Subject: Panel loader for the head of our wet lines

We build wet-process lines for circuit-board factories. At the head of each line someone still lifts panels off a rack and lays them on the rollers. We want an enclosed two-station loader cell to do this, about 60 a year.

Panels run from 300 x 300 to 730 x 630 mm, 0.075 to 3.2 mm thick, and often stick together. They stand on edge in racks, up to 120 kg in each; the racks are part of your delivery. The trolleys are ours. They hand over a rack with its underside 806 mm above the floor, and dock with a tongue on their centreline that needs a 32 mm gap and a 12 mm cross pin, 703 mm up. The line takes panels flat and centred at 950 mm, between side plates 860 mm apart, at up to 12 m/min. We need six panels a minute, and one rack must be changeable while the other feeds the line. Rate the handling unit for 7 kg, gripper included.

There is room for 2.3 m along the line and 2.1 m across it. The cell must pass a 2.4 m high doorway with its signal lamp off, weigh no more than 900 kg without panels, and let two people roll it over a level floor. Each site has 220 V single-phase with 2.2 kW to spare, and air at 0.5 to 0.7 MPa. The air around the line is damp and slightly acid.

Operators work right beside the cell. Guarding has to keep the distances of ISO 13855, and a stop must not drop a panel.

Our lines run for fifteen years, so we must be able to buy every motor, gear, brake and bearing separately, or have the part made to your drawing. We aim at a unit cost of EUR 35,000, with at most EUR 40,000 for tooling.

## Design

**What the panels ask**

The heaviest panel weighs 0.73 x 0.63 x 0.0032 m x 1,860 kg/m³ = 2.7 kg. That leaves 4.3 kg of the 7 kg for a gripper. Six panels a minute give 10 s for each. A full rack puts about 130 kg on its station.

**Decisions**

1. **Both bays face the line.** Bays in the long side would need 2 x 750 + 80 mm, plus 760 mm of conveyor: 2,340 mm, over the limit before any corner post. Side by side at the front, two 750 mm bays and their posts make a body 1,740 wide and 1,750 long. A 730 mm panel has 10 mm at each side.

2. **An arm, not a gantry.** A gantry needs about 1.3 m of travel along the cell, 0.8 m across, a lift, and two rotary axes to turn a leaning panel flat. Its guides would lie open in acid air. Six rotary joints do the same work with their gears and bearings inside housings.

3. **Our own arm.** A complete bought arm brings its maker's closed spares. I buy motors, strain-wave gears, brakes, encoders and bearings separately, and have the rest made to drawing. The worst pick, the last 630 mm high panel, puts the wrist about 620 mm from the shoulder. Links of 430 and 420 mm stretch to 852, so the elbow is then bent to about a right angle.

4. **Torque, with estimated link masses.**
   - J1: about 10 kg m² at a pick x 8.6 rad/s² = 86 N m; stretched, about 15 x 8.6 = 129 N m, of 175 rated.
   - J2, arm level and stretched: 9.81 x (5 x 0.22 + 5.2 x 0.43 + 3.7 x 0.76 + 1.7 x 0.88 + 7 x 1.11) = 151 N m, of 175.
   - J3: 9.81 x (3.7 x 0.33 + 1.7 x 0.45 + 7 x 0.68) = 66 N m, of 87.
   - J4 and J5, with the load's centre on the tool's axis, 0.26 m from the wrist: 9.81 x (7 x 0.26 + 1.7 x 0.03) = 18.4 N m, just over the 18 rated, with a peak of 54.
   - J6: 9.81 x (2.7 x 0.16 + 0.2 for the gripper) = 6.2 N m, of 7.

   The gears set these ratings. J2's motor alone would give 2.4 x 120 = 288 N m before losses. Six M8 screws at about 30 kN hold J2's link by friction: 6 x 30,000 x 0.15 x 0.042 = 1,130 N m, against a peak of 455.

5. **One drive cartridge, in several sizes.** A turned aluminium can holds stator and rotor, with the gear in front and brake and encoder behind. The front bearing is held both ways and the rear one floats. J1 to J4 have hollow shafts, so the motor leads run inside. On J5's own axis, a cartridge with its connector would stand out 150 mm from the forearm's middle. I set that motor 120 mm back and drive the joint by a toothed belt, whose cover ends at 84.

6. **Cast links, printed covers.** Base, turret, upper arm, elbow and fork are sand-cast A356, milled at the seats. Dies for five castings, or moulds for five covers, would use up the tooling budget at 60 sets a year. The covers are printed in PA12. The wrist has bores on two crossing axes and is milled from a 6061 block.

7. **A welded tube frame.** A 25 mm bed plate under the whole cell would weigh 1.75 x 1.74 x 0.025 x 7,850 = 598 kg, two thirds of the limit. S235 tube with 4 mm walls takes M4 threads, and 6 mm walls take M6. A station bearer sees 640 N x 785 mm / 4 = 126 N m, which is 6 N/mm², so the threads set its wall. The weldment may scatter by 3 mm, so the roof and exit panel get 8.5 mm holes for M4, and the rack stops and clamp bars 11 mm for M6, under wide washers.

8. **A tied pedestal.** Hanging the arm from the roof would load the light 40 mm top rails. It stands on a 180 x 180 x 10 column instead. A packer ties the column to the station beam at 710 mm, so 250 mm stands free of the 790 above the cross members.

9. **A gripper that peels.** Twelve 20 mm cups sit on two bars, 200 to 442 mm apart. A 300 mm panel covers eight cups: 8 x 314 mm² x 0.06 N/mm² = 150 N. Each bar has a 10 mm air-driven shake to free a stuck panel. Outer cups have check valves, so a small panel doesn't lose the vacuum.

10. **A conveyor that centres.** Twelve shafts at 60 mm pitch carry 45 mm wheels. At 100 rev/min they give pi x 0.045 x 100 = 14 m/min. One long chain would only graze each sprocket; short chains from shaft to shaft wrap half of it. Two combs on opposite runs of one belt close from 752 to 296 mm. Their 10 mm fingers pass through the 15 mm gaps between wheels. Ultrasonic heads look for double panels ahead of the stop.

11. **Stations for the trolleys.** Racks are welded stainless steel and run in on acetal rollers at 806 mm, where swing clamps hold them. An aluminium fork with a 32 mm gap takes the tongue, and an air cylinder shoots the 12 mm pin.

12. **Stopping without dropping.** Stop button, coded door switches and bay light curtains act on one safety relay. It removes drive torque, applies the brakes and vents the valve island. The vacuum valve is bistable and is fed ahead of the dump valve, so the panel stays held. Fed by the works' air alone, the cups would let go when that fails, so the valve draws on a 5 l tank of its own behind a check valve. Two ejectors take 2 x 30 / 60 = 1 l of free air a second, and the tank gives about 5 l as it falls from 0.45 to 0.35 MPa. The arm needs about 4 s from rack to rollers. A pressure switch ahead of the check valve, set to 0.45 MPa, tells the controller to lay the panel down and stop. A motion monitor allows one bay's curtain to be muted while the arm keeps to the other half.

13. **Cables.** The gripper's air and signals run in a conduit that drops from the roof on J1's axis, so J1 only twists it. Controls stand in a fan-cooled cabinet behind the lower covers.

**Making**

- Frame: tube sawn and drilled in jigs; posts folded and rolled; all welded and coated.
- Panels, guards and cabinet: laser-cut and folded; 1.5 mm sheet keeps them light.
- Cans, caps, neck and rotor shafts: turned; bearing seats on the shafts ground.
- Conveyor wheels: moulded, as 120 in a cell make 7,200 a year.
- Doors: mitred aluminium profile with acrylic panes.
- Bought: drives, bearings, cylinders, cups, sensors, controls, feet and casters.

**Assembly and service**

1. Weld and coat the frame; fit feet, casters and pedestal.
2. Fit the bay covers and light curtains, then the wired backplate with its cabinet.
3. Build the conveyor on the bench and slide it in from the rear.
4. Fit rack stops, rollers, clamps, latches and guides.
5. Build the cartridges, then the arm: turret first, base under it, and the other links outward to the gripper. Lower it onto two pins.
6. Roll in the racks; fit roof, conduit, air tank, the other covers and the doors.
7. Prove the stop circuit, then teach positions.

For service, the lower side covers open by key, and a motor leaves the arm as a whole cartridge. Shutting off the works' air leaves the tank full behind its check valve. So before a hose comes off, shut the air off, set the vacuum valve with no panel on the cups, and wait until the ejectors fall silent.

**Check against the brief**

- Footprint: met, about 2.06 x 1.88 m over guides, hood, handles and air unit.
- Doorway: met, 2.15 m without the lamp.
- Mass: not shown. About 800 kg of the 900 is an estimate; the parts' weights must be added up, with the changes asked for here.
- Rolling: to be tested for the push it takes. Four casters carry 200 kg each on average, but when the cell rests on three, two carry nearly all: 800 / 2 = 400 kg each, which would overload casters for 250. These are rated 500 kg. That lets the weight lie (500 - 400) / 800 x 2,157 = 270 mm off centre along the diagonal between them; the pedestal and arm stand 130 mm off.
- Trolley, rack and line interfaces: met at 806, 703 and 950 mm, with 860 between the cheeks.
- Rack load: met, 6 N/mm² in the bearers and, under both racks, 320 x (211 + 619) / 21,300 = 12.5 in the station beam, of S235's 235. If one roller on each side took it all, each M6 axle screw would see 320 N, or 16 N/mm².
- Line speed: met, 14 m/min.
- Panel range: largest and smallest fit bay, combs and cups. Foil of 0.075 mm on the wheels, and the largest panel's path through the cell, are to be tested.
- Six a minute: to be tested. J1's two 120° swings take 1.6 s at full speed.
- 7 kg: missed by 2% on J4 and J5 in their worst pose, and by more if the load sits off the tool's axis. The gripper, about 3.5 kg, and the heaviest panel make 6.2 kg. Their centre lies 0.10 m off the axis, so the lever is 0.28 m: 9.81 x (6.2 x 0.28 + 1.7 x 0.03) = 17.5 N m, too close to the 18 rated for estimated weights. The gears' tilting load is to be confirmed. For 7 kg with that offset, J4 and J5 need gears and motors good for over 9.81 x (7 x 0.28 + 1.7 x 0.03) = 19.7 N m, and J6, at 9.81 x 7 x 0.10 = 6.9 of its 7, larger ones too; a larger size would also need a larger wrist, fork and elbow, and J2 and J3 checked again for its weight.
- 2.2 kW: to be tested. The arm's motors alone add up to 2.2 kW on their plates, though not all at once. Their draw over a cycle, with the conveyor and controls, must be worked out and capped in the controller.
- Air at 0.5 MPa: not shown. Losses up to the pressure switch must stay under 0.5 - 0.45 = 0.05 MPa.
- Rack change while running: to be tested with the safety functions. How far the arm may reach beside a muted bay must be worked out first, as no wall parts the two.
- ISO 13855: missed. At the last 630 mm high panel the gripper comes within about 60 mm of a curtain, where about 170 is needed: 2,000 mm/s x 0.085 s, if a 14 mm curtain, relay and brakes together take no longer. The site can't keep people back from bays they work at, so the curtains must move out by at least 170 - 60 = 110 mm, with the gaps beside, above and below them closed, the bay buttons moved clear, and room for the trolleys. Measured stopping times must confirm this distance, and the doors'.
- Panel held at a stop: missed once the air runs out, and to be tested until then. The vacuum stays on while the air supply lasts, but the grip in a hard stop at full speed is unproven. After a loss of air the tank lasts about 5 s, against the 4 s that the arm needs; the grip down to 0.35 MPa is to be tested too. An arm that is already stopped would still drop the panel once the tank is empty, so the gripper needs a catch for its lower edge.
- Damp, acid air: missed. The chains are plain steel and need oil; stainless ones must replace them. The cabinet's fan draws this air over the controls, and its filter stops dust, not acid: a closed cooler must take its place.
- Spares: met for the arm's motors, gears, brakes and ball bearings. Met for the conveyor too: a gear motor in one piece would have to be replaced whole, so its motor and gearhead are of a kind sold singly, with standard ball bearings. Missed for the crossed-roller bearings, which come inside their gears, and for the gripper's screw module, which is bought whole. The module must give way to one whose motor, screw and bearings are sold singly. A question to the buyer: may a gear with its crossed-roller bearing count as one spare?
- Fifteen years: not shown. With the buyer's running hours, the life of gears, bearings and moving cables must be worked out.
- Cost and tooling: not costed, which must be done before release. Sand casting, printed covers and folded sheet serve them. What remains is a mould for the wheels, patterns and core boxes for the castings, and a die for the door profile.

**Curtains too close, wrist drives too small**

None of the changes asked for above is in the model that follows. The curtains, J4 to J6 drives, panel catch, chains, cabinet cooling and screw module hold up its release, and so does the question on the gears.

design.py (build123d, millimetres) builds the pieces and their assembly, and ends with product, the parts list, where each made piece names the folder of its shop programs. Part 1 of 7:

FILE: design.py
"""Enclosed two-station circuit-board loader with a six-axis arm.

x runs from the bays to the line, y from the operator's doors to the far side, z up.
"""

from contextlib import contextmanager
from math import acos, atan2, cos, degrees, dist, hypot, pi, radians, sin, sqrt, tan
from typing import NamedTuple

from build123d import *


# ---------------------------------------------------------------- features

LOW = (Align.CENTER, Align.CENTER, Align.MIN)
CUT = Mode.SUBTRACT
PX, NX, PY, NY, UP, DOWN = (1, 0, 0), (-1, 0, 0), (0, 1, 0), (0, -1, 0), (0, 0, 1), (0, 0, -1)
BOTH = (-1, 1)
PITCH = {2.5: 0.45, 3: 0.5, 4: 0.7, 5: 0.8, 6: 1, 8: 1.25, 10: 1.5, 12: 1.75, 16: 2}
CLEAR = {2.5: 2.9, 3: 3.4, 4: 4.5, 5: 5.5, 6: 6.6, 8: 9, 10: 11, 12: 13.5}
CAP_HEAD = {2.5: 4.5, 3: 5.5, 4: 7, 5: 8.5, 6: 10, 8: 13, 10: 16, 12: 18}
BUTTON_HEAD = {3: 5.7, 4: 7.6, 5: 9.5, 6: 10.5, 8: 14}
CLINCH_HOLE, STANDOFF_D, WASHER_T = 5.4, 4.2, 0.8
SUNK_HEAD = 2.24  # times the thread, ISO 10642
PRESS, PLAY = 0.02, 0.04  # on the diameter: a press fit, a pilot or bonded seat
MARK, MARK_DEPTH = 3.5, 2  # zero marks of the arm
HARD_WASHERS = {6: (6.4, 12, 1.6), 8: (8.4, 16, 1.6)}  # ISO 7089, 300 HV
# What is screwed to two members of the weldment has loose holes under wide washers, for a scatter of 3 between them
LOOSE, WIDE_WASHERS = {4: 8.5, 6: 11}, {4: (4.3, 15, 1.2), 5: (5.3, 15, 1.2), 6: (6.4, 18, 1.6)}


def outline(corners, plane=Plane.XY):
    """A polygon. A third number rounds that corner or, if negative, chamfers it."""
    points = []
    for before, corner, after in zip(corners[-1:] + corners[:-1], corners, corners[1:] + corners[:1]):
        here = Vector(corner[:2])
        if len(corner) > 2 and corner[2] < 0:
            points += [here - (Vector(other[:2]) - here).normalized() * corner[2] for other in (before, after)]
        else:
            points.append(here)
    with BuildSketch(plane) as sketch:
        Polygon(*[(p.X, p.Y) for p in points], align=None)
        for u, v, radius in (c for c in corners if len(c) > 2 and c[2] > 0):
            fillet(sketch.vertices().sort_by_distance((u, v, 0))[0], radius)
    return sketch.sketch


def rectangle(u0, u1, v0, v1, radius=0, plane=Plane.XY):
    return outline([(u0, v0, radius), (u1, v0, radius), (u1, v1, radius), (u0, v1, radius)], plane)


def across(y):
    """The plane at y, with x and z as its axes; it extrudes toward -y."""
    return Plane.XZ.offset(-y)


def folded(path, t, plane, radii=None):
    """Section of a strip t thick, left of path, with these inside radii (t if not given)."""
    points = [Vector(p) for p in path]
    ways = [(b - a).normalized() for a, b in zip(points, points[1:])]
    left = [Vector(-w.Y, w.X) for w in ways]
    face, back = [(*path[0], 0)], [(*tuple(points[0] + left[0] * t)[:2], 0)]
    for k, radius in enumerate(radii or [t] * (len(path) - 2)):
        inward = ways[k].cross(ways[k + 1]).Z > 0
        mitre = points[k + 1] + (left[k] + left[k + 1]) * (t / (1 + left[k].dot(left[k + 1])))
        face.append((*path[k + 1], radius + t * inward))
        back.append((mitre.X, mitre.Y, radius + t * (not inward)))
    return outline(face + [path[-1], tuple(points[-1] + left[-1] * t)[:2]] + back[::-1], plane)


def spin(profile, mode=Mode.ADD, plane=Plane.XY):
    """Revolves (radius, height) corners about the plane's normal."""
    section = Plane(plane.origin, plane.x_dir, -plane.y_dir)
    revolve(outline(profile, section), Axis(plane.origin, plane.z_dir), mode=mode)


def block(x, y, z, radius=0, mode=Mode.ADD):
    """A box between the limits x, y and z, its upright edges rounded."""
    extrude(rectangle(*sorted(x), *sorted(y), radius, Plane.XY.offset(min(z))), abs(z[1] - z[0]), mode=mode)


def boss(points, way, d, length, mode=Mode.ADD):
    with Locations(*[Plane(p, z_dir=way).location for p in points]):
        Cylinder(d / 2, length, align=LOW, mode=mode)


def drill(points, way, d, depth):
    if points:
        boss(points, way, d, depth, CUT)


def tap(points, way, d, depth, run_out=3):
    """Blind threads, with the core hole `run_out` pitches deeper."""
    drill(points, way, d, depth)
    drill(points, way, round(d - PITCH[d], 2), depth + run_out * PITCH[d])


def slot(points, way, d, depth, length, along=PX):
    """Holes drawn out by `length`, half of it each way."""
    for p in points:
        with BuildSketch(Plane(p, along, way)) as sketch:
            SlotCenterToCenter(length, d)
        extrude(sketch.sketch, depth, dir=way, mode=CUT)


def countersink(points, way, d, depth):
    drill(points, way, CLEAR[d], depth)
    with Locations(*[Plane(p, z_dir=way).location for p in points]):
        Cone(SUNK_HEAD * d / 2, d / 2, (SUNK_HEAD - 1) * d / 2, align=LOW, mode=CUT)


def zero_mark(at, way):
    """A dimple that lines up with its fellow on the next link when the axis stands at zero."""
    drill([at], way, MARK, MARK_DEPTH)


def hexagon(flats, z0, z1, mode=Mode.ADD):
    corners = [(flats / sqrt(3) * cos(k * pi / 3), flats / sqrt(3) * sin(k * pi / 3)) for k in range(6)]
    extrude(outline(corners, Plane.XY.offset(z0)), z1 - z0, mode=mode)


def circle_of(pcd, count, z=0, start=0):
    angles = [radians(start + 360 * k / count) for k in range(count)]
    return [(pcd / 2 * cos(a), pcd / 2 * sin(a), z) for a in angles]


def ring(inner, outer, z0, z1, edge=0):
    """Profile of a ring, by its diameters."""
    return [(inner / 2, z0, -edge * bool(inner)), (outer / 2, z0, -edge), (outer / 2, z1, -edge), (inner / 2, z1, -edge * bool(inner))]


def thread(male, d, start, end, pitch=None):
    return {"male": male, "d": d, "pitch": pitch or PITCH[d], "from": list(start), "to": list(end)}


def tapped(points, way, d, depth):
    return [thread(False, d, p, Vector(p) + Vector(way) * depth) for p in points]


# ---------------------------------------------------------------- standard parts


def make_cap_screw(d, length):
    """ISO 4762."""
    with BuildPart() as screw:
        head = CAP_HEAD[d] / 2
        spin([(0, -length), (d / 2, -length, -0.1 * d), (d / 2, 0), (head, 0), (head, d, -0.1 * d), (0, d)])
        hexagon(0.8 * d, 0.45 * d, d, CUT)
    return screw.part


def make_button_screw(d, length):
    """ISO 7380."""
    with BuildPart() as screw:
        head, high = BUTTON_HEAD[d] / 2, 0.55 * d
        spin([(0, -length), (d / 2, -length, -0.1 * d), (d / 2, 0), (head, 0), (head, 0.15 * high), (0.8 * head, 0.6 * high),
              (0.45 * head, high), (0, high)])
        hexagon(0.6 * d, 0.3 * high, high, CUT)
    return screw.part


def make_sunk_screw(d, length):
    """ISO 10642."""
    with BuildPart() as screw:
        spin([(0, -length), (d / 2, -length, -0.1 * d), (d / 2, -(SUNK_HEAD - 1) * d / 2), (SUNK_HEAD * d / 2, 0), (0, 0)])
        hexagon(0.6 * d, -0.44 * d, 0, CUT)
    return screw.part


def make_set_screw(d, length):
    """ISO 4026."""
    with BuildPart() as screw:
        spin([(0, -length), (d / 2, -length, -0.12 * d), (d / 2, 0), (0, 0)])
        hexagon(d / 2, -d / 2, 0, CUT)
    return screw.part


def make_nut(d, flats, high):
    with BuildPart() as nut:
        hexagon(flats, 0, high)
        drill([(0, 0, 0)], UP, d, high)
    return nut.part


WELD_NUT, NUT_COLLAR = 13, (18.8, 1.8)  # DIN 929 M16: its height over the centring collar, and that collar


def make_weld_nut():
    """Its collar goes down into the plate's plain hole."""
    d, high = NUT_COLLAR
    with BuildPart() as nut:
        hexagon(24, 0, WELD_NUT - high)
        boss([(0, 0, 0)], DOWN, d, high)
        drill([(0, 0, -high)], UP, 16, WELD_NUT)
    return nut.part


def make_clinch_nut():
    """M4; its shank goes down into the sheet."""
    with BuildPart() as nut:
        spin([(2, -0.9), (CLINCH_HOLE / 2, -0.9), (CLINCH_HOLE / 2, 0), (3.95, 0), (3.95, 2), (2, 2)])
    return nut.part


def make_ring(inner, outer, high, edge=0):
    with BuildPart() as part:
        spin(ring(inner, outer, 0, high, edge))
    return part.part


DIAMOND_LAND = 0.15  # the width of a diamond pin's two lands, as a share of its diameter


def make_diamond_pin(d, length, shank, edge):
    """A locating pin with a round shank. Its head bears on two lands toward y, and lets its hole stray 0.13 each way along x."""
    r, head, land = d / 2, (d - PLAY) / 2, DIAMOND_LAND * d / 2
    flank = (r - land) * tan(radians(30))
    with BuildPart() as pin:
        spin([(0, 0), (r, 0, -edge), (r, shank), (head, shank), (head, length, -edge), (0, length)])
        for s in BOTH:
            relief = [(s * land, head), (s * (land + flank), land), (s * (land + flank), -land), (s * land, -head), (s * d, -head), (s * d, head)]
            extrude(outline(relief, Plane.XY.offset(shank)), length - shank, dir=UP, mode=CUT)
    return pin.part


BEARINGS = {"MR126": (6, 12, 4), "6001": (12, 28, 8), "6801": (12, 21, 5), "6803": (17, 26, 5), "6804": (20, 32, 7), "6806": (30, 42, 7)}


def seat_of(number):
    """Diameter and depth of the bore that an outer ring is pressed into; a light fit (K7) leaves the bearing its play."""
    return BEARINGS[number][1] - PRESS / 2, BEARINGS[number][2]


def make_bearing_ring(number, inner):
    # The balls are drawn as a ridge on the inner ring, in the outer one's groove
    bore, outside, width = BEARINGS[number]
    race, ridge = (bore + 0.32 * (outside - bore)) / 2 + 0.05 * (not inner), 0.8
    track = [(race, 0), (race, width / 2 - ridge), (race + ridge, width / 2), (race, width / 2 + ridge), (race, width)]
    seat = (bore if inner else outside) / 2
    with BuildPart() as part:
        spin([(seat, width), (seat, 0), *track])
    return part.part


def make_o_ring(bore, cord):
    with BuildPart() as seal:
        Torus((bore + cord) / 2, cord / 2)
    return seal.part


def make_belt(span, wheel, thick, width):
    """A belt or chain round two equal wheels on the x axis."""
    # Its teeth or links aren't drawn
    with BuildPart() as belt:
        with BuildSketch():
            with Locations((span / 2, 0)):
                SlotCenterToCenter(span, wheel + 2 * thick)
                SlotCenterToCenter(span, wheel, mode=CUT)
        extrude(amount=width / 2, both=True)
    return belt.part


def pulley_screws(radius, z=0):
    """Two set screws, a quarter turn apart: the place of each, and the way out."""
    return [(Vector(way) * radius + Vector(0, 0, z), Vector(way)) for way in (PY, NX)]


def pulley_threads(bore, wheel, d, z=0):
    return [thread(False, d, at, at - way * (wheel - bore) / 2) for at, way in pulley_screws(wheel / 2, z)]


def make_pulley(bore, wheel, width, screw=0, hub=None, screws_at=None, rim=1):
    """A toothed pulley, flanged unless rim is 0. hub: diameter and length, toward -z; screws_at: diameter and height."""
    # It is drawn at the belt's seat, without teeth
    with BuildPart() as pulley:
        half = width / 2
        spin(ring(bore, wheel, -half, half))
        if rim:
            for z in (-half, half - rim):
                spin(ring(bore, wheel + 4, z, z + rim))
        if hub:
            spin(ring(bore, hub[0], -half - hub[1], -half))
        if screw:
            d, z = screws_at or (wheel, 0)
            for at, way in pulley_screws(d / 2, z):
                drill([at], -way, screw, d / 2)
    return pulley.part


# ---------------------------------------------------------------- frame
# Each wall has its own frame: x along it from its middle, y inward from its outer face, z up from the floor.

LENGTH, WIDTH, HEIGHT = 1750, 1740, 2150
POST_X, POST_Y, POST_R, POST_T = 65, 80, 36, 4
SHEET = 1.5
UNDER, TOP = 110, HEIGHT - SHEET
SIDE, END = LENGTH - 2 * POST_X, WIDTH - 2 * POST_Y
RAIL, BEAM = 40, 60
WALL, HEAVY_WALL, TUBE_R = 4, 6, 6  # a wall is as thick as the threads in it are wide
KICK_TOP, WAIST, WAIST_TOP, LINTEL, LINTEL_TOP = 185, 1010, 1080, 1715, 1750
SILL, SILL_TOP = 670, 740
REAR_WAIST, REAR_WAIST_TOP = 750, 820
TRANSOM = 1330
SIDE_POST, BAY_POST = 70, 80
OPENING, BAY = (SIDE - SIDE_POST) / 2, (END - BAY_POST) / 2
OPENING_X, BAY_X = (OPENING + SIDE_POST) / 2, (BAY + BAY_POST) / 2
CROSS_TOP = UNDER + BEAM
BAY_RAIL_BACK, BAY_RAIL = 25, 35
VENT = 5.5  # lets the air out of a tube that is welded shut

TRAY, TRAY_SCREW = 22, 13  # depth of a panel's flanges, and of their screws
HEADER_SCREWS = (-600, 0, 600)
ROOF_SCREWS, ROOF_IN = (-620, 0, 620), 24
BAY_COVER_SCREWS = (250, 560)
REAR_SCREWS = (-690, -230, 230, 690)
EXIT_SCREWS = (-740, -540, 540, 740)
DOOR_Z = (WAIST_TOP + LINTEL) / 2
HINGE_Z, HINGE_HOLE, HINGE_PITCH = 233, 15, 20
HINGE_HOLES = [DOOR_Z + a * HINGE_Z + b * HINGE_PITCH / 2 for a in BOTH for b in BOTH]
CATCH_PITCH, CATCH_Y, CATCH_H = 56, 31, 20
BAY_BUTTON_Y, BAY_BUTTONS, BUTTON_HOLE = 57, (955, 900), 22.5
BUTTON_SCREWS = [(BAY_BUTTON_Y + s * 8, z) for s in BOTH for z in (872, 991)]
AIR_Z, AIR_PITCH = 800, 110
TANK_Z, TANK_PITCH, TANK_ACROSS = 380, 350, 40  # the air tank, on the inside of the same post
CURTAIN, CURTAIN_Z, CURTAIN_TOP, CURTAIN_IN, CURTAIN_Y = 15, 816, 1745, 11, 8.5  # light curtains behind the posts
CURTAIN_ON_POST, CURTAIN_ON_RAILS = (850, 1690), ((WAIST + WAIST_TOP) / 2, (LINTEL + LINTEL_TOP) / 2)
SLEEVES = {10: (16, 2.5), 5: (14, 2.5)}  # diameter and wall of the sleeve that carries a bolt through a tube
STAY_BOLT, FRAME_EARTH = 50, 803
INLET_EARTHS, INLET_EARTH_Z = (-480, -520), 145  # the PE studs on the rear kick rail, under the supply's gland
RELEASE_X, RELEASE_PITCH = 620, 124  # the brake release on the transom, inside the far door
POST_CLIP_X, POST_CLIPS = 20, (920, 1300, 1680)  # the conduit rises behind the near side post

ARM_X = 1005
PEDESTAL_BOLT = 115
CROSS_X = (ARM_X - PEDESTAL_BOLT, ARM_X + PEDESTAL_BOLT)
TRACK = 204  # a bay's roller tracks, from its middle
STATION_X = LENGTH / 2
ENTRY, ENTRY_SCREW = 100, 22
BED_X, BED, BED_SCREW = 350, 300, 63  # the rollers under a rack
BED_NOSE, NOSE_UP = 50, 12  # a bed's cheeks run on, and carry its first roller over the clamp bar's foot
CLAMP_X, STOP_X, ANGLE_SCREW = 136, 585, 34
BACKPLATE_Y, BACKPLATE_DEPTH = 300, 30
LINE_WIDTH, CHEEK = 860, 10
LINE_X, LINE_BOLT = 1530, 160


def rail(length, depth, height, top=(), bottom=(), outer=(), inner=(), through=(), wall=WALL):
    """A tube along x. Holes are (x, place across that face, diameter); whole diameters are tapped."""
    with BuildPart() as tube:
        with BuildSketch(Plane.YZ):
            with Locations((depth / 2, height / 2)):
                RectangleRounded(depth, height, TUBE_R - WALL + wall)
                RectangleRounded(depth - 2 * wall, height - 2 * wall, TUBE_R - WALL, mode=CUT)
        extrude(amount=length / 2, both=True)
        for x, y, d in top:
            drill([(x, y, height)], DOWN, d, wall)
        for x, y, d in bottom:
            drill([(x, y, 0)], UP, d, wall)
        for x, z, d in outer:
            drill([(x, 0, z)], PY, d, wall)
        for x, z, d in inner:
            drill([(x, depth, z)], NY, d, wall)
        for x, y, d in through:
            drill([(x, y, 0)], UP, d, height)
    return tube.part


PANEL_HOLES = [(x, TRAY_SCREW, 4) for x in HEADER_SCREWS]


def sleeve_hole(bolt):
    return SLEEVES[bolt][0] + 0.25


def make_sleeve(bolt, length):
    d, wall = SLEEVES[bolt]
    return make_ring(d - 2 * wall, d, length)


def make_corner_post(hand, bay):
    """Folded, with the outside corner rolled. hand -1 is the mirrored one; a bay's post has buttons."""
    with BuildPart() as post:
        path = [(POST_X, POST_Y), (0, POST_Y), (0, 0), (POST_X, 0), (POST_X, RAIL)]
        extrude(folded(path, POST_T, Plane.XY.offset(UNDER), (POST_T, POST_R - POST_T, POST_T)), TOP - UNDER)
        drill([(POST_X + 1 - HINGE_HOLE, 0, z) for z in HINGE_HOLES], PY, 4, POST_T)
        if bay:
            drill([(0, BAY_BUTTON_Y, z) for z in BAY_BUTTONS], PX, BUTTON_HOLE, POST_T)
            drill([(0, y, z) for y, z in BUTTON_SCREWS], PX, CLEAR[3], POST_T)
            drill([(TRAY_SCREW, POST_Y, z) for z in BAY_COVER_SCREWS], NY, 4, POST_T)
        if hand < 0:
            mirror(about=Plane.XZ, mode=Mode.REPLACE)
    return post.part


def make_top_rail(length):
    return rail(length, RAIL, RAIL, top=[(x, ROOF_IN, 4) for x in ROOF_SCREWS], bottom=PANEL_HOLES)


def make_side_lintel():
    catches = [(a * OPENING_X + b * CATCH_PITCH / 2, CATCH_Y, 4) for a in BOTH for b in BOTH]
    curtain = [(s * (SIDE / 2 - CURTAIN_IN), CURTAIN_ON_RAILS[1] - LINTEL, 4) for s in BOTH]
    return rail(SIDE, RAIL, LINTEL_TOP - LINTEL, top=PANEL_HOLES, bottom=catches, inner=curtain)


def make_bay_lintel():
    return rail(END, RAIL, LINTEL_TOP - LINTEL, top=PANEL_HOLES)


def make_rear_lintel():
    return rail(END, RAIL, LINTEL_TOP - LINTEL, top=PANEL_HOLES, outer=[(x, 10, 4) for x in REAR_SCREWS])


def make_side_kick_rail():
    return rail(SIDE, RAIL, KICK_TOP - UNDER, inner=[(0, 40, VENT)])


def make_side_waist_rail():
    return rail(OPENING, RAIL, WAIST_TOP - WAIST, inner=[(s * (OPENING / 2 - CURTAIN_IN), CURTAIN_ON_RAILS[0] - WAIST, 4) for s in BOTH])


def make_side_post(air):
    """Lies along x as it is sawn. The far one carries the air service unit and the air tank, the near one the conduit."""
    middle = (KICK_TOP + LINTEL) / 2
    hinges = [(z - middle, SIDE_POST / 2 + s * (SIDE_POST / 2 + 1 - HINGE_HOLE), 4) for z in HINGE_HOLES for s in BOTH]
    unit = [(AIR_Z - middle + s * AIR_PITCH / 2, SIDE_POST / 2, 4) for s in BOTH] * air
    hose = [(AIR_Z - middle, SIDE_POST / 2, GROMMET)] * air
    tank = [(TANK_Z - middle + a * TANK_PITCH / 2, SIDE_POST / 2 + b * TANK_ACROSS / 2, 4) for a in BOTH for b in BOTH] * air
    clips = [(z - middle, SIDE_POST / 2 - POST_CLIP_X, 5) for z in POST_CLIPS] * (not air)
    return rail(LINTEL - KICK_TOP, RAIL, SIDE_POST, outer=hinges + unit + hose, inner=hose + tank + clips)


def make_bay_post():
    middle = (UNDER + LINTEL) / 2
    covers = [(z - middle, TRAY_SCREW, 4) for z in BAY_COVER_SCREWS]
    curtains = [(z - middle, BAY_POST / 2 + s * CURTAIN_Y, 4) for z in CURTAIN_ON_POST for s in BOTH]
    return rail(LINTEL - UNDER, BEAM, BAY_POST, top=covers, bottom=covers, inner=curtains)


def make_sill():
    return rail(BAY, BEAM, SILL_TOP - SILL, top=[(s * TRACK, ENTRY_SCREW, 6) for s in BOTH], inner=[(0, 35, VENT)], wall=HEAVY_WALL)


def make_bay_kick_rail():
    return rail(BAY, BAY_RAIL, BEAM, inner=[(0, 30, VENT)])


def make_rear_kick_rail():
    return rail(END, RAIL, BEAM, top=PANEL_HOLES)


def make_rear_waist_rail():
    return rail(END, RAIL, REAR_WAIST_TOP - REAR_WAIST, bottom=PANEL_HOLES, outer=[(x, 55, 4) for x in EXIT_SCREWS])


def make_transom():
    return rail(END, RAIL, RAIL, outer=[(x, 30, 4) for x in REAR_SCREWS] + [(x, 10, 4) for x in EXIT_SCREWS],
                inner=[(RELEASE_X + s * RELEASE_PITCH / 2, RAIL / 2, 4) for s in BOTH])


BACKPLATE_HOLE = BACKPLATE_Y + BACKPLATE_DEPTH / 2 + 2 - WIDTH / 2


def make_cross_member():
    bolts = [(s * PEDESTAL_BOLT, BEAM / 2, sleeve_hole(10)) for s in BOTH]
    earths = [(s * FRAME_EARTH, BEAM / 2, 5) for s in BOTH]
    return rail(WIDTH - 2 * RAIL, BEAM, BEAM, top=[(BACKPLATE_HOLE, BEAM / 2, 6), *earths], through=bolts, wall=HEAVY_WALL)


def make_station_beam():
    stay = [(s * STAY_BOLT, BEAM / 2, sleeve_hole(10)) for s in BOTH]
    return rail(WIDTH - 2 * RAIL, BEAM, BEAM, bottom=[(BACKPLATE_HOLE, BEAM / 2, 6)], outer=stay, inner=stay, wall=HEAVY_WALL)


BEARER = STATION_X - BEAM / 2 - BEAM
BEARER_X = BEAM + BEARER / 2


def make_station_bearer():
    places = (ENTRY - ENTRY_SCREW, CLAMP_X + ANGLE_SCREW, BED_X - BED_SCREW, BED_X + BED_SCREW, STOP_X + ANGLE_SCREW)
    return rail(BEARER, BEAM, BEAM, top=[(x - BEARER_X, BEAM / 2, 6) for x in places], wall=HEAVY_WALL)


FILLER_X, FILLER_T, FILLER_END = 90, 4, 410


def make_bay_filler():
    """Welded to a bearer; it shuts the gap under the light curtain, from the entry bracket to behind the post."""
    root, top = TRACK + BEAM / 2, CURTAIN_Z - 2
    edge = TRACK + CHANNEL / 2 + 1
    with BuildPart() as filler:
        extrude(outline([(root, SILL_TOP - BEAM + 10), (FILLER_END, SILL_TOP - BEAM + 10, 3), (FILLER_END, top, 3), (edge + FLARE_OUT + 2, top),
                         (edge, SILL_TOP + FLARE_FROM - 4), (edge, SILL_TOP - 2), (root, SILL_TOP - 2)], Plane.YZ), FILLER_T / 2, both=True)
    return filler.part


LINE_BEARER = LENGTH - RAIL - (CROSS_X[1] - RAIL / 2)
LINE_BEARER_X = LENGTH - RAIL - LINE_BEARER / 2
LINE_LEG = REAR_WAIST_TOP - RAIL - CROSS_TOP


def make_line_bearer():
    return rail(LINE_BEARER, RAIL, RAIL, through=[(LINE_X + s * LINE_BOLT - LINE_BEARER_X, RAIL / 2, sleeve_hole(5)) for s in BOTH])


def make_line_leg():
    return rail(LINE_LEG, RAIL, RAIL, inner=[(0, RAIL / 2, VENT)])


PAD, FOOT_PLATE = 10, 226
FOOT_X, FOOT_Y, PAD_FOOT = 36, 48, 42
FOOT_HOLE = NUT_COLLAR[0] + 0.2  # plain, so that a foot runs in its weld nut's thread alone
REAR_PAD = 14  # the rear foot stands clear of its rail
CASTER_X, CASTER_Y, CASTER_PITCH = 180, 45, 70
CASTER_PLATE, CASTER_PLATE_T = 90, 4  # a foot plate is as wide
SPARE_PAD_X, SPARE_PAD = 1060, (112, 16)  # its length and its thread


def make_foot_plate():
    with BuildPart() as plate:
        extrude(outline([(0, 0, POST_R), (FOOT_PLATE, 0, 2), (FOOT_PLATE, CASTER_PLATE, 2), (0, CASTER_PLATE, 2)]), PAD)
        drill([(FOOT_X, FOOT_Y, 0)], UP, FOOT_HOLE, PAD)
        drill([(CASTER_X + a * CASTER_PITCH / 2, CASTER_Y + b * CASTER_PITCH / 2, 0) for a in BOTH for b in BOTH], UP, 8, PAD)
    return plate.part


def make_foot_pad(length, hole=FOOT_HOLE):
    """A spare pad has no nut, and is tapped."""
    with BuildPart() as pad:
        block((-length / 2, length / 2), (0, POST_Y), (0, PAD), 2)
        drill([(0, PAD_FOOT, 0)], UP, hole, PAD)
    return pad.part


FLOOR_T = 3
FRONT_FLOOR = CROSS_X[0] - BEAM / 2 - BEAM
REAR_FLOOR = LENGTH - RAIL - CROSS_X[1] - BEAM / 2


def make_floor(length, notch, foot=False):
    """Lies between the kick rails; its notches clear the posts and a foot's nut."""
    half = WIDTH / 2 - RAIL
    with BuildPart() as floor:
        block((0, length), (-half, half), (0, FLOOR_T))
        for s in BOTH:
            block((0, notch), (s * half, s * (END / 2 - 2)), (0, FLOOR_T), mode=CUT)
        if foot:
            block((0, REAR_PAD + PAD_FOOT + 16 - RAIL), (-18, 18), (0, FLOOR_T), mode=CUT)
    return floor.part


COVER_DEPTH, STRIP, STRIP_T = 25, 15, 3


def make_cover_stop():
    with BuildPart() as strip:
        block((-150, 150), (0, STRIP_T), (0, STRIP))
    return strip.part


VISOR, VISOR_T, VISOR_FRAME_T = 1470, 5, 4
PANE_HOLE = 5.5  # for M4, with room for the acrylic to grow
VISOR_H = LINTEL - VISOR
VISOR_SCREWS = [(x, z) for x in (-266, 0, 266) for z in (16, VISOR_H - 10)] + [(s * (BAY / 2 - 11), VISOR_H / 2) for s in BOTH]


def make_visor_frame():
    with BuildPart() as frame:
        block((-BAY / 2, BAY / 2), (0, VISOR_FRAME_T), (0, VISOR_H))
        extrude(rectangle(22 - BAY / 2, BAY / 2 - 22, 32, VISOR_H - 22, 3, across(VISOR_FRAME_T)), VISOR_FRAME_T, mode=CUT)
        drill([(x, 0, z) for x, z in VISOR_SCREWS], PY, 4, VISOR_FRAME_T)
    return frame.part


def make_visor():
    with BuildPart() as pane:
        extrude(rectangle(2 - BAY / 2, BAY / 2 - 2, 0, VISOR_H - 2, 2, across(VISOR_T)), VISOR_T)
        drill([(x, 0, z) for x, z in VISOR_SCREWS], PY, PANE_HOLE, VISOR_T)
    return pane.part


# ---------------------------------------------------------------- pedestal

ARM_Z, COLUMN, TOP_PLATE, TOP_PLATE_T, BASE_PLATE, BASE_PLATE_T = 960, 180, 230, 20, 290, 15
ARM_BOLT, COLUMN_WALL = 80, 10
ARM_DOWELS = [(s * 54, s * 87, 0) for s in BOTH]  # a round dowel, and a diamond pin with its lands square to the line between the two
ARM_DOWEL, ARM_DOWEL_IN = (8, 20), 12  # diameter and length; how deep they are pressed into the pedestal
COLUMN_H = ARM_Z - TOP_PLATE_T - CROSS_TOP - BASE_PLATE_T
STAY_Z, PACKER_T = SILL_TOP - BEAM / 2, ARM_X - COLUMN / 2 - STATION_X - BEAM / 2
COLUMN_EARTH = (0, -COLUMN / 2, 60)


def make_pedestal_column():
    with BuildPart() as column:
        with BuildSketch():
            RectangleRounded(COLUMN, COLUMN, 2 * COLUMN_WALL)
            RectangleRounded(COLUMN - 2 * COLUMN_WALL, COLUMN - 2 * COLUMN_WALL, COLUMN_WALL, mode=CUT)
        extrude(amount=COLUMN_H)
        drill([(-COLUMN / 2, s * STAY_BOLT, STAY_Z - CROSS_TOP - BASE_PLATE_T) for s in BOTH], PX, 10, COLUMN_WALL)
        drill([COLUMN_EARTH], PY, 5, COLUMN_WALL)
    return column.part


def make_packer():
    """Ties the column to the station beam, so that the arm can't rock it; shimmed to fit."""
    with BuildPart() as packer:
        block((-20, 20), (-STAY_BOLT - 18, STAY_BOLT + 18), (0, PACKER_T), 3)
        drill([(0, s * STAY_BOLT, 0) for s in BOTH], UP, CLEAR[10], PACKER_T)
    return packer.part


def pedestal_plate(size, thick, bolt, hole, dowels=()):
    with BuildPart() as plate:
        block((-size / 2, size / 2), (-size / 2, size / 2), (0, thick), 15)
        drill([(a * bolt, b * bolt, 0) for a in BOTH for b in BOTH], UP, hole, thick)
        drill([(0, 0, 0)], UP, 100, thick)
        drill(dowels, UP, 8, thick)
    return plate.part


def make_pedestal_foot():
    return pedestal_plate(BASE_PLATE, BASE_PLATE_T, PEDESTAL_BOLT, CLEAR[10])


def make_pedestal_top():
    return pedestal_plate(TOP_PLATE, TOP_PLATE_T, ARM_BOLT, 12, ARM_DOWELS)


# ---------------------------------------------------------------- feet and casters

FOOT_D, FOOT_RUBBER, FOOT_TOP = 86, 6, UNDER + 25
CASTER_WHEEL, CASTER_TRAIL, CASTER_DROP = 65, 26, 59  # the feet hold the wheels off the floor


def make_foot():
    with BuildPart() as foot:
        spin([(0, FOOT_RUBBER), (FOOT_D / 2, FOOT_RUBBER), (FOOT_D / 2, 17, 3), (12, 29), (8, 29), (8, FOOT_TOP), (0, FOOT_TOP)])
        hexagon(19, 29, 38)
    return foot.part


def make_foot_rubber():
    return make_ring(0, FOOT_D - 4, FOOT_RUBBER, 1)


def make_caster_fork():
    """Origin on the mounting face; the wheel trails toward -x."""
    with BuildPart() as fork:
        half = CASTER_PLATE / 2
        block((-half, half), (-half, half), (-CASTER_PLATE_T, 0), 6)
        drill([(a * CASTER_PITCH / 2, b * CASTER_PITCH / 2, 0) for a in BOTH for b in BOTH], DOWN, CLEAR[8], CASTER_PLATE_T)
        spin(ring(0, 64, -14, -CASTER_PLATE_T))
        cheek = [(22, -14), (-22, -14), (-CASTER_TRAIL - 14, -CASTER_DROP - 11, 9), (-CASTER_TRAIL + 8, -CASTER_DROP - 11, 9)]
        for y in (20, -14.3):  # the wheel runs between them with 0.3 to spare at each side
            extrude(outline(cheek, across(y)), 5.7)
        block((-22, 22), (-20, 20), (-19, -14))
        boss([(-CASTER_TRAIL, -20, -CASTER_DROP)], PY, 12, 40)
        boss([(-CASTER_TRAIL, y, -CASTER_DROP) for y in (-24, 20)], PY, 18, 4)
    return fork.part


def make_caster_wheel():
    with BuildPart() as wheel:
        spin([(6.03, -14), (CASTER_WHEEL / 2, -14, 5), (CASTER_WHEEL / 2, 14, 5), (6.03, 14)],
             plane=Plane((-CASTER_TRAIL, 0, -CASTER_DROP), PX, PY))
    return wheel.part


# ---------------------------------------------------------------- panels

SEAM = 1.5  # all round a screwed panel; shims at its screws take up the weldment's error
HEADER_H = TOP - RAIL - LINTEL_TOP - 2 * SEAM
SIDE_COVER_H = WAIST - KICK_TOP - SEAM
BAY_COVER_H = SILL - 2 - UNDER - 1
REAR_COVER_H = REAR_WAIST - CROSS_TOP - 2 * SEAM
LOCK_HOLE = 19.3
LOCKS = [(-208, 785, 0), (208, 785, 0), (-351, 412, -90), (351, 412, 90)]  # x, z, and the way the cam points
GUIDE_Y, GUIDE_Z, GUIDE_W, GUIDE_H = 195, 267, 25, 76
FAN, LOUVRE_AT, ISOLATOR_AT, GLAND_AT = 125, (-672, 130), (-480, 440), (-480, 120)
HOSE_HOLES, HOSE_Z, GROMMET = (92, 119), 650, 14  # behind a latch's two ports


def tray(width, height, depth, t=SHEET, top=None):
    """A panel with its face on y = 0, standing on z = 0, with all four edges folded in."""
    half, edge = width / 2, 2 * t
    extrude(folded([(-half, depth), (-half, 0), (half, 0), (half, depth)], t, Plane.XY.offset(edge)), height - 2 * edge)
    extrude(folded([(top or depth, height), (0, height), (0, 0), (depth, 0)], t, Plane.YZ), half - edge, both=True)


EDGE_BREAK = 0.3  # panels and plates that are too large to tumble are deburred to this, before they are coated


def break_edges(panel, size, t=SHEET, shortest=0):
    """Chamfers a panel's cut edges on both sides of the sheet, but for its round holes and edges under `shortest`."""
    if size:
        skins = [face for face in panel.faces() if 2 * face.area > t * sum(edge.length for edge in face.edges())]
        edges = [edge for face in skins for edge in face.edges() if not edge.is_closed and edge.length > shortest]
        chamfer([edge for edge in edges if edges.count(edge) == 1], size)


def make_shim(size=14, screw=4, thick=SEAM):
    """Slotted, so that it slides into a seam round the screw's place."""
    half, slot = size / 2, screw / 2 + 0.5
    with BuildPart() as shim:
        block((-half, half), (-half, half), (0, thick), 1)
        block((-slot, slot), (-slot, half), (0, thick), mode=CUT)
    return shim.part


def fan_opening(plane):
    """Cuts the opening and the screws' holes of a fan or filter; the plane lies on the sheet's outer face."""
    extrude(rectangle(-FAN / 2, FAN / 2, -FAN / 2, FAN / 2, 1, plane), -SHEET, mode=CUT)
    drill([plane.from_local_coords(p) for p in FAN_HOLES], -plane.z_dir, CLEAR[4], SHEET)


def make_header(length):
    with BuildPart() as panel:
        tray(length - 2 * SEAM, HEADER_H, TRAY)
        drill([(x, TRAY_SCREW, 0) for x in HEADER_SCREWS], UP, CLEAR[4], HEADER_H)
    return panel.part


def make_side_cover():
    with BuildPart() as cover:
        tray(OPENING - 2 * SEAM, SIDE_COVER_H, COVER_DEPTH)
        drill([(x, 0, z) for x, z, _ in LOCKS], PY, LOCK_HOLE, SHEET)
    return cover.part


def make_bay_cover(edge=EDGE_BREAK):
    with BuildPart() as cover:
        tray(BAY - 2 * SEAM, BAY_COVER_H, TRAY)
        drill([(-BAY / 2, TRAY_SCREW, z - UNDER - 1) for z in BAY_COVER_SCREWS], PX, CLEAR[4], BAY)
        for s in BOTH:
            x, z = s * (GUIDE_Y - GUIDE_W / 2), GUIDE_Z - UNDER - 1
            extrude(rectangle(x - 19, x + 19, z - 48, z + 60, 1, across(SHEET)), SHEET, mode=CUT)
        drill([(x, 0, HOSE_Z - UNDER - 1) for x in HOSE_HOLES], PY, GROMMET, SHEET)
        break_edges(cover, edge, shortest=TRAY)
    return cover.part


def make_rear_cover():
    with BuildPart() as cover:
        tray(END - 2 * SEAM, REAR_COVER_H, TRAY)
        drill([(x, TRAY_SCREW, 0) for x in HEADER_SCREWS], UP, CLEAR[4], REAR_COVER_H)
        fan_opening(Plane((LOUVRE_AT[0], 0, LOUVRE_AT[1]), PX, NY))
        drill([(u, 0, v) for u, v in (ISOLATOR_AT, GLAND_AT)], PY, BUTTON_HOLE, SHEET)
    return cover.part


EXIT_TOP, EXIT_HALF = 1000, 490
HOOD_HALF, HOOD_FLANGE, HOOD_DEPTH, HOOD_Z, HOOD_TOP = 500, 22, 162, 800, 1075
HOOD_SCREWS = [(s * (HOOD_HALF + 12), z) for s in BOTH for z in (850, 1045)]
HOOD_ADJUST = 4  # slots let the hood be set this far up or down, by a gauge on the wheels
SLOT_W, SLOT_H, SLOT_UNDER = 760, 8, 1  # between the lips. ISO 13857 asks 20 behind a slot of 8; the stop's blade is 25 behind it
LIP, LIP_FLARE, LIP_FLANGE, LIP_SCREWS, LIP_SCREW_UP = 23, 30, 30, (-330, -110, 110, 330), 22


def make_exit_panel(edge=EDGE_BREAK):
    half, low, high = END / 2 + 15, REAR_WAIST + 40, TRANSOM + 19
    with BuildPart() as panel:
        extrude(outline([(-half, low, 3), (-EXIT_HALF, low, 3), (-EXIT_HALF, EXIT_TOP, 10), (EXIT_HALF, EXIT_TOP, 10), (EXIT_HALF, low, 3),
                         (half, low, 3), (half, high, 3), (-half, high, 3)], across(0)), SHEET)
        drill([(x, 0, z) for x in EXIT_SCREWS for z in (REAR_WAIST + 55, TRANSOM + 10)], NY, LOOSE[4], SHEET)
        drill([(x, 0, z) for x, z in HOOD_SCREWS], NY, CLINCH_HOLE, SHEET)
        break_edges(panel, edge)
    return panel.part


def make_exit_hood(edge=EDGE_BREAK):
    """A hat section over the conveyor's end. The panels leave between two lips, behind which its window's edges lie."""
    out, middle = HOOD_HALF + HOOD_FLANGE, LINE_Z - SLOT_UNDER + SLOT_H / 2
    window = SLOT_H / 2 + 2 * SHEET
    hat = [(-out, -SHEET), (-HOOD_HALF, -SHEET), (-HOOD_HALF, -HOOD_DEPTH), (HOOD_HALF, -HOOD_DEPTH), (HOOD_HALF, -SHEET), (out, -SHEET)]
    with BuildPart() as hood:
        extrude(folded(hat, SHEET, Plane.XY.offset(HOOD_Z)), HOOD_TOP - HOOD_Z)
        extrude(rectangle(-SLOT_W / 2, SLOT_W / 2, middle - window, middle + window, 2, across(SHEET - HOOD_DEPTH)), SHEET, mode=CUT)
        drill([(x, -HOOD_DEPTH, middle + s * (SLOT_H / 2 + LIP_SCREW_UP)) for x in LIP_SCREWS for s in BOTH], PY, CLEAR[4], SHEET)
        with BuildSketch(across(0)):
            with Locations(*HOOD_SCREWS):
                SlotCenterToCenter(2 * HOOD_ADJUST, CLEAR[4], rotation=90)
        extrude(amount=SHEET, mode=CUT)
        break_edges(hood, edge)
    return hood.part


def make_exit_lip():
    """Half of the funnel that leads a bowed or drooping panel into the slot. Its bend touches z = 0, the slot's edge."""
    flare = radians(LIP_FLARE)
    corner = 2 * SHEET * (1 - 1 / tan(pi / 4 - flare / 2))
    with BuildPart() as lip:
        extrude(folded([(0, LIP_FLANGE), (0, corner), (LIP * cos(flare), corner + LIP * sin(flare))], SHEET, Plane.YZ), SLOT_W / 2 + 10,
                both=True)
        drill([(x, 0, LIP_SCREW_UP) for x in LIP_SCREWS], PY, CLEAR[4], SHEET)
    return lip.part


def make_hood_plate(edge=EDGE_BREAK):
    """Shuts the hood above or below."""
    with BuildPart() as plate:
        block((-HOOD_HALF, HOOD_HALF), (-HOOD_DEPTH, 0), (0, SHEET), 2 * SHEET)
        break_edges(plate, edge)
    return plate.part


def make_rear_pane():
    with BuildPart() as pane:
        extrude(rectangle(-END / 2 - 15, END / 2 + 15, TRANSOM + 21, LINTEL + 28, 3, across(0)), VISOR_T)
        drill([(x, 0, TRANSOM + 30) for x in REAR_SCREWS], NY, PANE_HOLE, VISOR_T)
        drill([(x, 0, LINTEL + 10) for x in REAR_SCREWS], NY, LOOSE[4], VISOR_T)
    return pane.part


TOWER_AT = (33, 35)
ROOF_HOLES = [(x, s * (WIDTH / 2 - ROOF_IN)) for x in ROOF_SCREWS for s in BOTH] + [(s * (LENGTH / 2 - ROOF_IN), y) for y in ROOF_SCREWS
                                                                                    for s in BOTH]


def make_roof(edge=EDGE_BREAK):
    with BuildPart() as roof:
        block((-LENGTH / 2, LENGTH / 2), (-WIDTH / 2, WIDTH / 2), (0, SHEET), POST_R)
        drill([(x, y, 0) for x, y in ROOF_HOLES], UP, LOOSE[4], SHEET)
        drill([(TOWER_AT[0] - LENGTH / 2, TOWER_AT[1] - WIDTH / 2, 0)], UP, BUTTON_HOLE, SHEET)
        break_edges(roof, edge)
    return roof.part


ROOF_RIB, ROOF_RIB_H = 290, 25


def make_roof_rib():
    """A hat section, spot-welded under the roof."""
    with BuildPart() as rib:
        extrude(folded([(42, 0), (25, 0), (25, -ROOF_RIB_H), (-25, -ROOF_RIB_H), (-25, 0), (-42, 0)], SHEET, Plane.YZ), SIDE / 2, both=True)
    return rib.part


HANGER_T, HANGER_SPAN, HANGER_FLANGE, HANGER_WEB, HANGER_DROP = 4, (-700, ROOF_RIB + 15), 35, 45, 150
HANGER_CLIPS = [(0, -680, -30), (0, -200, -30), (0, 0, 15 - HANGER_DROP)]


def make_conduit_hanger():
    """An angle, welded under the roof's ribs. Its tongue holds the conduit on J1's axis, so that J1 twists it but pulls none of it along."""
    start, end = HANGER_SPAN
    with BuildPart() as hanger:
        extrude(folded([(HANGER_FLANGE, 0), (0, 0), (0, -HANGER_WEB)], HANGER_T, across(end)), end - start)
        extrude(outline([(-70, -HANGER_WEB), (-18, -HANGER_DROP, 8), (18, -HANGER_DROP, 8), (70, -HANGER_WEB)], Plane.YZ), HANGER_T, dir=PX)
        drill(HANGER_CLIPS, PX, 5, HANGER_T)
    return hanger.part


COVER_EARTH, REAR_EARTH = (320, 80), (580, 90)


def make_weld_stud():
    with BuildPart() as stud:
        spin([(0, 0), (3.25, 0), (3.25, 1), (2.5, 1), (2.5, 12, -0.5), (0, 12)])
    return stud.part


RATING_T = 1


def make_rating_plate():
    with BuildPart() as plate:
        extrude(rectangle(-48, 48, -31, 31, 4, across(0)), RATING_T)
    return plate.part


def make_lock():
    """Quarter-turn lock with a square key, M19 x 1 barrel; z points out of the cover."""
    with BuildPart() as lock:
        spin([(0, -RAIL), (6, -RAIL), (6, -24), (9.5, -24), (9.5, 0), (13, 0), (13, 3.5, -1.5), (0, 3.5)])
        drill([(0, 0, 3.5)], DOWN, 14, 7)
        block((-3.5, 3.5), (-3.5, 3.5), (-3.5, 2))
        drill([(0, 0, -RAIL)], UP, 5, 10)
    return lock.part


def make_lock_cam():
    """The cam with its captive screw."""
    with BuildPart() as cam:
        block((-9, 9), (-9, 53), (-RAIL - 2.5, -RAIL), 8)
        spin([(0, -RAIL - 6), (4.5, -RAIL - 6), (4.5, -RAIL - 1), (2.5, -RAIL - 1), (2.5, 8 - RAIL), (0, 8 - RAIL)])
    return cam.part


# ---------------------------------------------------------------- doors

LEAF_W, LEAF_H, LEAF_GAP = 384, LINTEL - WAIST_TOP - 4, 2
STILE, STILE_DEPTH, GLAZING = 30, 20, 8  # face, depth, and depth of the pane's slot
PANE_Y, PANE_ROOM = (STILE_DEPTH - VISOR_T) / 2, 1  # a pane is bedded in silicone, with room to grow
PORT, PORT_AT = 3.65, 8  # screw port for a forming M4 in aluminium (DIN 7500-2)
BRACE, BRACE_W, BRACE_T, BRACE_IN, BRACE_SCREWS = 78, 26, 2, 16, (42, 67)  # the plate inside a leaf's lower hinge corner
HANDLE, HANDLE_Z, HANDLE_OUT, HANDLE_D, HANDLE_R = 90, 1291, 36, 8, 12
HINGE_T, HINGE_W, HINGE_H, DOOR_SWING = 5, 25, 40, 120
STILE_SECTION = [(0, 0), (STILE_DEPTH, 0), (STILE_DEPTH, -STILE), (PANE_Y + VISOR_T + 0.5, -STILE),
                 (PANE_Y + VISOR_T + 0.5, GLAZING - STILE),
                 (PANE_Y - 0.1, GLAZING - STILE), (PANE_Y - 0.1, -STILE), (0, -STILE)]


def door_profile(length):
    """The mitred extrusion along x, its outer edge on z = 0, with a screw port and a slot for the pane."""
    extrude(outline(STILE_SECTION, Plane.YZ), length / 2, both=True)
    drill([(-length / 2, STILE_DEPTH / 2, -PORT_AT)], PX, PORT, length)
    for s in BOTH:
        extrude(outline([(s * length / 2, 0), (s * length / 2, -STILE), (s * (length / 2 - STILE), -STILE)], across(STILE_DEPTH)),
                STILE_DEPTH, mode=CUT)


def make_door_rail():
    with BuildPart() as bar:
        door_profile(LEAF_W)
        countersink([(s * (LEAF_W / 2 - PORT_AT), STILE_DEPTH / 2, 0) for s in BOTH], DOWN, 4, 12)
        tap([(s * (LEAF_W / 2 - x), STILE_DEPTH, -BRACE_IN) for s in BOTH for x in BRACE_SCREWS], NY, 4, 8)
    return bar.part


def make_hinge_stile():
    with BuildPart() as bar:
        door_profile(LEAF_H)
        tap([(z - DOOR_Z, 0, LEAF_GAP - 1 - HINGE_HOLE) for z in HINGE_HOLES], PY, 4, 10)
        tap([(s * (LEAF_H / 2 - BRACE_SCREWS[0]), STILE_DEPTH, -BRACE_IN) for s in BOTH], NY, 4, 8)
    return bar.part


def make_handle_stile(hand):
    with BuildPart() as bar:
        door_profile(LEAF_H)
        drill([(hand * (DOOR_Z - HANDLE_Z + s * HANDLE / 2), 0, -STILE / 2) for s in BOTH], PY, CLEAR[4], STILE_DEPTH)
    return bar.part


BRACE_HOLES = [(x, BRACE_IN) for x in BRACE_SCREWS] + [(BRACE_IN, BRACE_SCREWS[0])]


def make_corner_brace():
    """Its origin is the leaf's corner."""
    edge, inner, up = STILE - 1 - BRACE_W, STILE - 1, BRACE_SCREWS[0] + 11
    with BuildPart() as brace:
        extrude(outline([(edge, edge, 1), (BRACE, edge, 1), (BRACE, inner, 1), (inner, inner, 2), (inner, up, 1), (edge, up, 1)], across(0)),
                BRACE_T / 2, both=True)
        drill([(x, BRACE_T / 2, z) for x, z in BRACE_HOLES], NY, CLEAR[4], BRACE_T)
    return brace.part


BOX_W, BOX_H, BOX_Z, BEZEL, BOX_DEPTH = 218, 320, 1293, 10, 70
BOX_SCREWS = [(a * (BOX_W / 2 - 8), b * (BOX_H / 2 - 40)) for a in BOTH for b in BOTH]
SCREEN_W, SCREEN_H, SCREEN_Z, SCREEN_RIM = 176, 132, 64, 9

SCREEN_SCREWS = [(a * (SCREEN_W / 2 - 4.5), 0, b * 45) for a in BOTH for b in BOTH]
BOX_LEAD = -70  # where the leads leave the case
RELIEF, BEZEL_WEB = 40, 4  # sunk from behind, as 22 mm devices (IEC 60947-5-1) clamp 6 at most
BOX_BUTTONS, BOX_BUTTON_Z, STOP_Z = (-72, -24, 24, 72), -58, -121


def make_door_pane(box):
    half_w, half_h = LEAF_W / 2 - STILE + GLAZING - PANE_ROOM, LEAF_H / 2 - STILE + GLAZING - PANE_ROOM
    with BuildPart() as pane:
        extrude(rectangle(-half_w, half_w, -half_h, half_h, 1, across(VISOR_T)), VISOR_T)
        if box:
            z = BOX_Z - DOOR_Z
            extrude(rectangle(18 - BOX_W / 2, BOX_W / 2 - 18, z + 12 - BOX_H / 2, z + BOX_H / 2 - 12, 5, across(VISOR_T)), VISOR_T,
                    mode=CUT)
            drill([(u, 0, z + v) for u, v in BOX_SCREWS], PY, CLEAR[4], VISOR_T)
    return pane.part


def make_handle(centres):
    """A bow of rod, standing on z = 0, tapped in both ends."""
    with BuildPart() as handle:
        with BuildLine(Plane.XZ) as path:
            FilletPolyline((-centres / 2, 0), (-centres / 2, HANDLE_OUT), (centres / 2, HANDLE_OUT), (centres / 2, 0), radius=HANDLE_R)
        with BuildSketch():
            with Locations((-centres / 2, 0)):
                Circle(HANDLE_D / 2)
        sweep(path=path.line)
        drill([(s * centres / 2, 0, 0) for s in BOTH], UP, 4, 12)
    return handle.part


def make_hinge_leaf(moving):
    """Axis along z, the door toward +x, the wall toward +y. A lug on the middle knuckle meets the wall and ends the swing."""
    s, knuckle = (1 if moving else -1), HINGE_H / 4
    with BuildPart() as leaf:
        extrude(rectangle(*sorted((s * 0.5, s * HINGE_W)), -HINGE_H / 2, HINGE_H / 2, 2, across(HINGE_T)), HINGE_T)
        drill([(0, 0, -HINGE_H / 2)], UP, 2 * HINGE_T + 0.4, HINGE_H)
        spans = [(0.05 - knuckle, knuckle - 0.05)] if moving else [(-HINGE_H / 2, -knuckle), (knuckle, HINGE_H / 2)]
        for low, high in spans:
            boss([(0, 0, low)], UP, 2 * HINGE_T - 0.2, high - low)
            block((0, s * 8), (0, HINGE_T), (low, high))
        if moving:
            extrude(outline([(0, 0), (2 * HINGE_T - 3, 0), (0, -2 * HINGE_T)]), 4, both=True)
            drill([(0, 0, -knuckle)], UP, 5.06, 2 * knuckle)
        else:
            block((-2 * HINGE_T - 0.5, 0), (0, HINGE_T), (-4.3, 4.3), mode=CUT)
            boss([(0, 0, -knuckle)], UP, 5, 2 * knuckle)
        countersink([(s * HINGE_HOLE, 0, b * HINGE_PITCH / 2) for b in BOTH], PY, 4, HINGE_T)
    return leaf.part


def make_door_switch():
    """Magnetic catch with a coded read head for each leaf, two inputs and two monitored outputs; it hangs under the lintel."""
    with BuildPart() as switch:
        block((-40, 40), (-8, 8), (-CATCH_H, 0), 2)
        drill([(s * CATCH_PITCH / 2, 0, 0) for s in BOTH], DOWN, CLEAR[4], CATCH_H)
    return switch.part


def make_door_magnet():
    """The catch's magnet and the coded tag, in one case."""
    with BuildPart() as case:
        extrude(rectangle(-12, 12, -7, 7, 2, across(0)), -3)
    return case.part


def make_curtain():
    """Sender or receiver of a light curtain, standing on the floor's z."""
    # Its brackets are drawn as cross holes
    with BuildPart() as bar:
        block((-CURTAIN / 2, CURTAIN / 2), (-CURTAIN / 2, CURTAIN / 2), (CURTAIN_Z, CURTAIN_TOP), 1.5)
        drill([(-CURTAIN / 2, 0, z) for z in CURTAIN_ON_POST], PX, CLEAR[4], CURTAIN)
        drill([(0, -CURTAIN / 2, z) for z in CURTAIN_ON_RAILS], PY, CLEAR[4], CURTAIN)
    return bar.part


# ---------------------------------------------------------------- operator box, buttons, tower


BOX_DEVICES = [(x, BOX_BUTTON_Z) for x in BOX_BUTTONS] + [(0, STOP_Z)]


def make_bezel(edge=EDGE_BREAK):
    wide, high = SCREEN_W / 2 - SCREEN_RIM, SCREEN_H / 2 - SCREEN_RIM
    with BuildPart() as bezel:
        extrude(rectangle(-BOX_W / 2, BOX_W / 2, -BOX_H / 2, BOX_H / 2, 8, across(BEZEL)), BEZEL)
        extrude(rectangle(-wide, wide, SCREEN_Z - high, SCREEN_Z + high, 2, across(BEZEL)), BEZEL, mode=CUT)
        break_edges(bezel, edge, BEZEL)
        drill([(x, 0, SCREEN_Z + z) for x, _, z in SCREEN_SCREWS], PY, CLEAR[3], BEZEL)
        drill([(x, 0, z) for x, z in BOX_DEVICES], PY, BUTTON_HOLE, BEZEL)
        drill([(x, BEZEL, z) for x, z in BOX_DEVICES], NY, RELIEF, BEZEL - BEZEL_WEB)
        tap([(u, BEZEL, v) for u, v in BOX_SCREWS], NY, 4, 5.8)
    return bezel.part


def make_operator_case():
    """A hat section behind the pane, with its ends folded in."""
    half, inner, edge = BOX_W / 2, BOX_W / 2 - 17, 2 * SHEET
    with BuildPart() as case:
        hat = [(half, SHEET), (inner, SHEET), (inner, BOX_DEPTH), (-inner, BOX_DEPTH), (-inner, SHEET), (-half, SHEET)]
        extrude(folded(hat, SHEET, Plane.XY), BOX_H / 2 - 4 - edge, both=True)
        high = BOX_H / 2 - 4
        extrude(folded([(0, -high), (BOX_DEPTH, -high), (BOX_DEPTH, high), (0, high)], SHEET, Plane.YZ), inner - edge, both=True)
        drill([(u, 0, v) for u, v in BOX_SCREWS], PY, CLEAR[4], SHEET)
        drill([(inner, BOX_DEPTH / 2, BOX_LEAD)], NX, GROMMET, SHEET)
    return case.part


def make_screen():
    """Seven-inch touch screen; its case passes through the bezel's window."""
    wide, high = SCREEN_W / 2 - SCREEN_RIM - 0.5, SCREEN_H / 2 - SCREEN_RIM - 0.5
    with BuildPart() as screen:
        extrude(rectangle(-SCREEN_W / 2, SCREEN_W / 2, -SCREEN_H / 2, SCREEN_H / 2, 4, across(0)), 6)
        extrude(rectangle(-wide, wide, -high, high, 3, across(34)), 34)
        block((-70, 70), (-6, -5), (-41, 41), mode=CUT)
        drill(SCREEN_SCREWS, NY, 3, 5)
    return screen.part


def make_screen_glass():
    with BuildPart() as glass:
        block((-70, 70), (-5.8, -5), (-41, 41))
    return glass.part


def make_button():
    """22 mm push button with its bright ring; z points out of the panel."""
    with BuildPart() as button:
        spin([(0, -44), (9, -44), (9, -22), (11, -22), (11, 1), (14.5, 1), (14.5, 12, -1.5), (11, 12), (11, 6), (0, 6)])
    return button.part


GUARD_HOLES = [(0, y - BAY_BUTTON_Y, z) for y, z in BUTTON_SCREWS]


def make_contact_guard():
    """Bridges a bay's two buttons inside the post, with a slot for their leads."""
    low, high = BUTTON_SCREWS[0][1], BUTTON_SCREWS[1][1]
    with BuildPart() as guard:
        block((0, 54), (-13, 13), (low - 6, high + 6))
        block((0, 52), (-13, 13), (low + 6, high - 6), mode=CUT)
        block((26, 52), (-4, 4), (low - 6, low + 6), mode=CUT)
        drill(GUARD_HOLES, PX, 3, 9)
    return guard.part


RELEASE_BOX, RELEASE_EAR = (108, 64, 52), 3
RELEASE_SCREWS = [(s * RELEASE_PITCH / 2, 0, RELEASE_EAR) for s in BOTH]


def make_brake_release():
    """A key, which comes out only at off, chooses one axis; its brake lifts only while the button in the shroud is held in."""
    wide, high, deep = RELEASE_BOX
    key, button = (wide / 4, 0, deep), (-wide / 4, 0, deep)
    with BuildPart() as station:
        block((-RELEASE_PITCH / 2 - 8, RELEASE_PITCH / 2 + 8), (-14, 14), (0, RELEASE_EAR), 4)
        block((-wide / 2, wide / 2), (-high / 2, high / 2), (0, deep), 5)
        drill(RELEASE_SCREWS, DOWN, CLEAR[4], RELEASE_EAR)
        boss([key], UP, 29, 12)
        block((key[0] - 1, key[0] + 1), (-5, 5), (deep + 4, deep + 12), mode=CUT)
        boss([button], UP, 32, 20)
        drill([(button[0], 0, deep + 10)], UP, 24, 10)
    return station.part


def make_button_cap():
    return make_ring(0, 21.9, 7, 1)


def make_legend():
    """The label holder under a button's ring."""
    with BuildPart() as holder:
        extrude(outline([(-15, -15, 14), (15, -15, 14), (15, 31, 2), (-15, 31, 2)]), 1)
        drill([(0, 0, 0)], UP, 22.2, 1)
    return holder.part


def make_label():
    with BuildPart() as label:
        block((-12, 12), (17, 29), (1, 1.6))
    return label.part


def make_stop_guard():
    with BuildPart() as guard:
        spin([(11.1, 0), (28, 0), (28, 34, -1), (25, 34), (25, 1), (11.1, 1)])
        block((-19, 19), (-29, 29), (10, 35), mode=CUT)
    return guard.part


def make_stop_knob():
    with BuildPart() as knob:
        spin([(0, 6), (10.9, 6), (10.9, 18), (20, 18), (20, 31, 5), (0, 32)])
    return knob.part


TOWER_D, TOWER_STEM, TOWER_BODY, TOWER_LENS, TOWER_BAND = 45, 72, 44, 35, 10
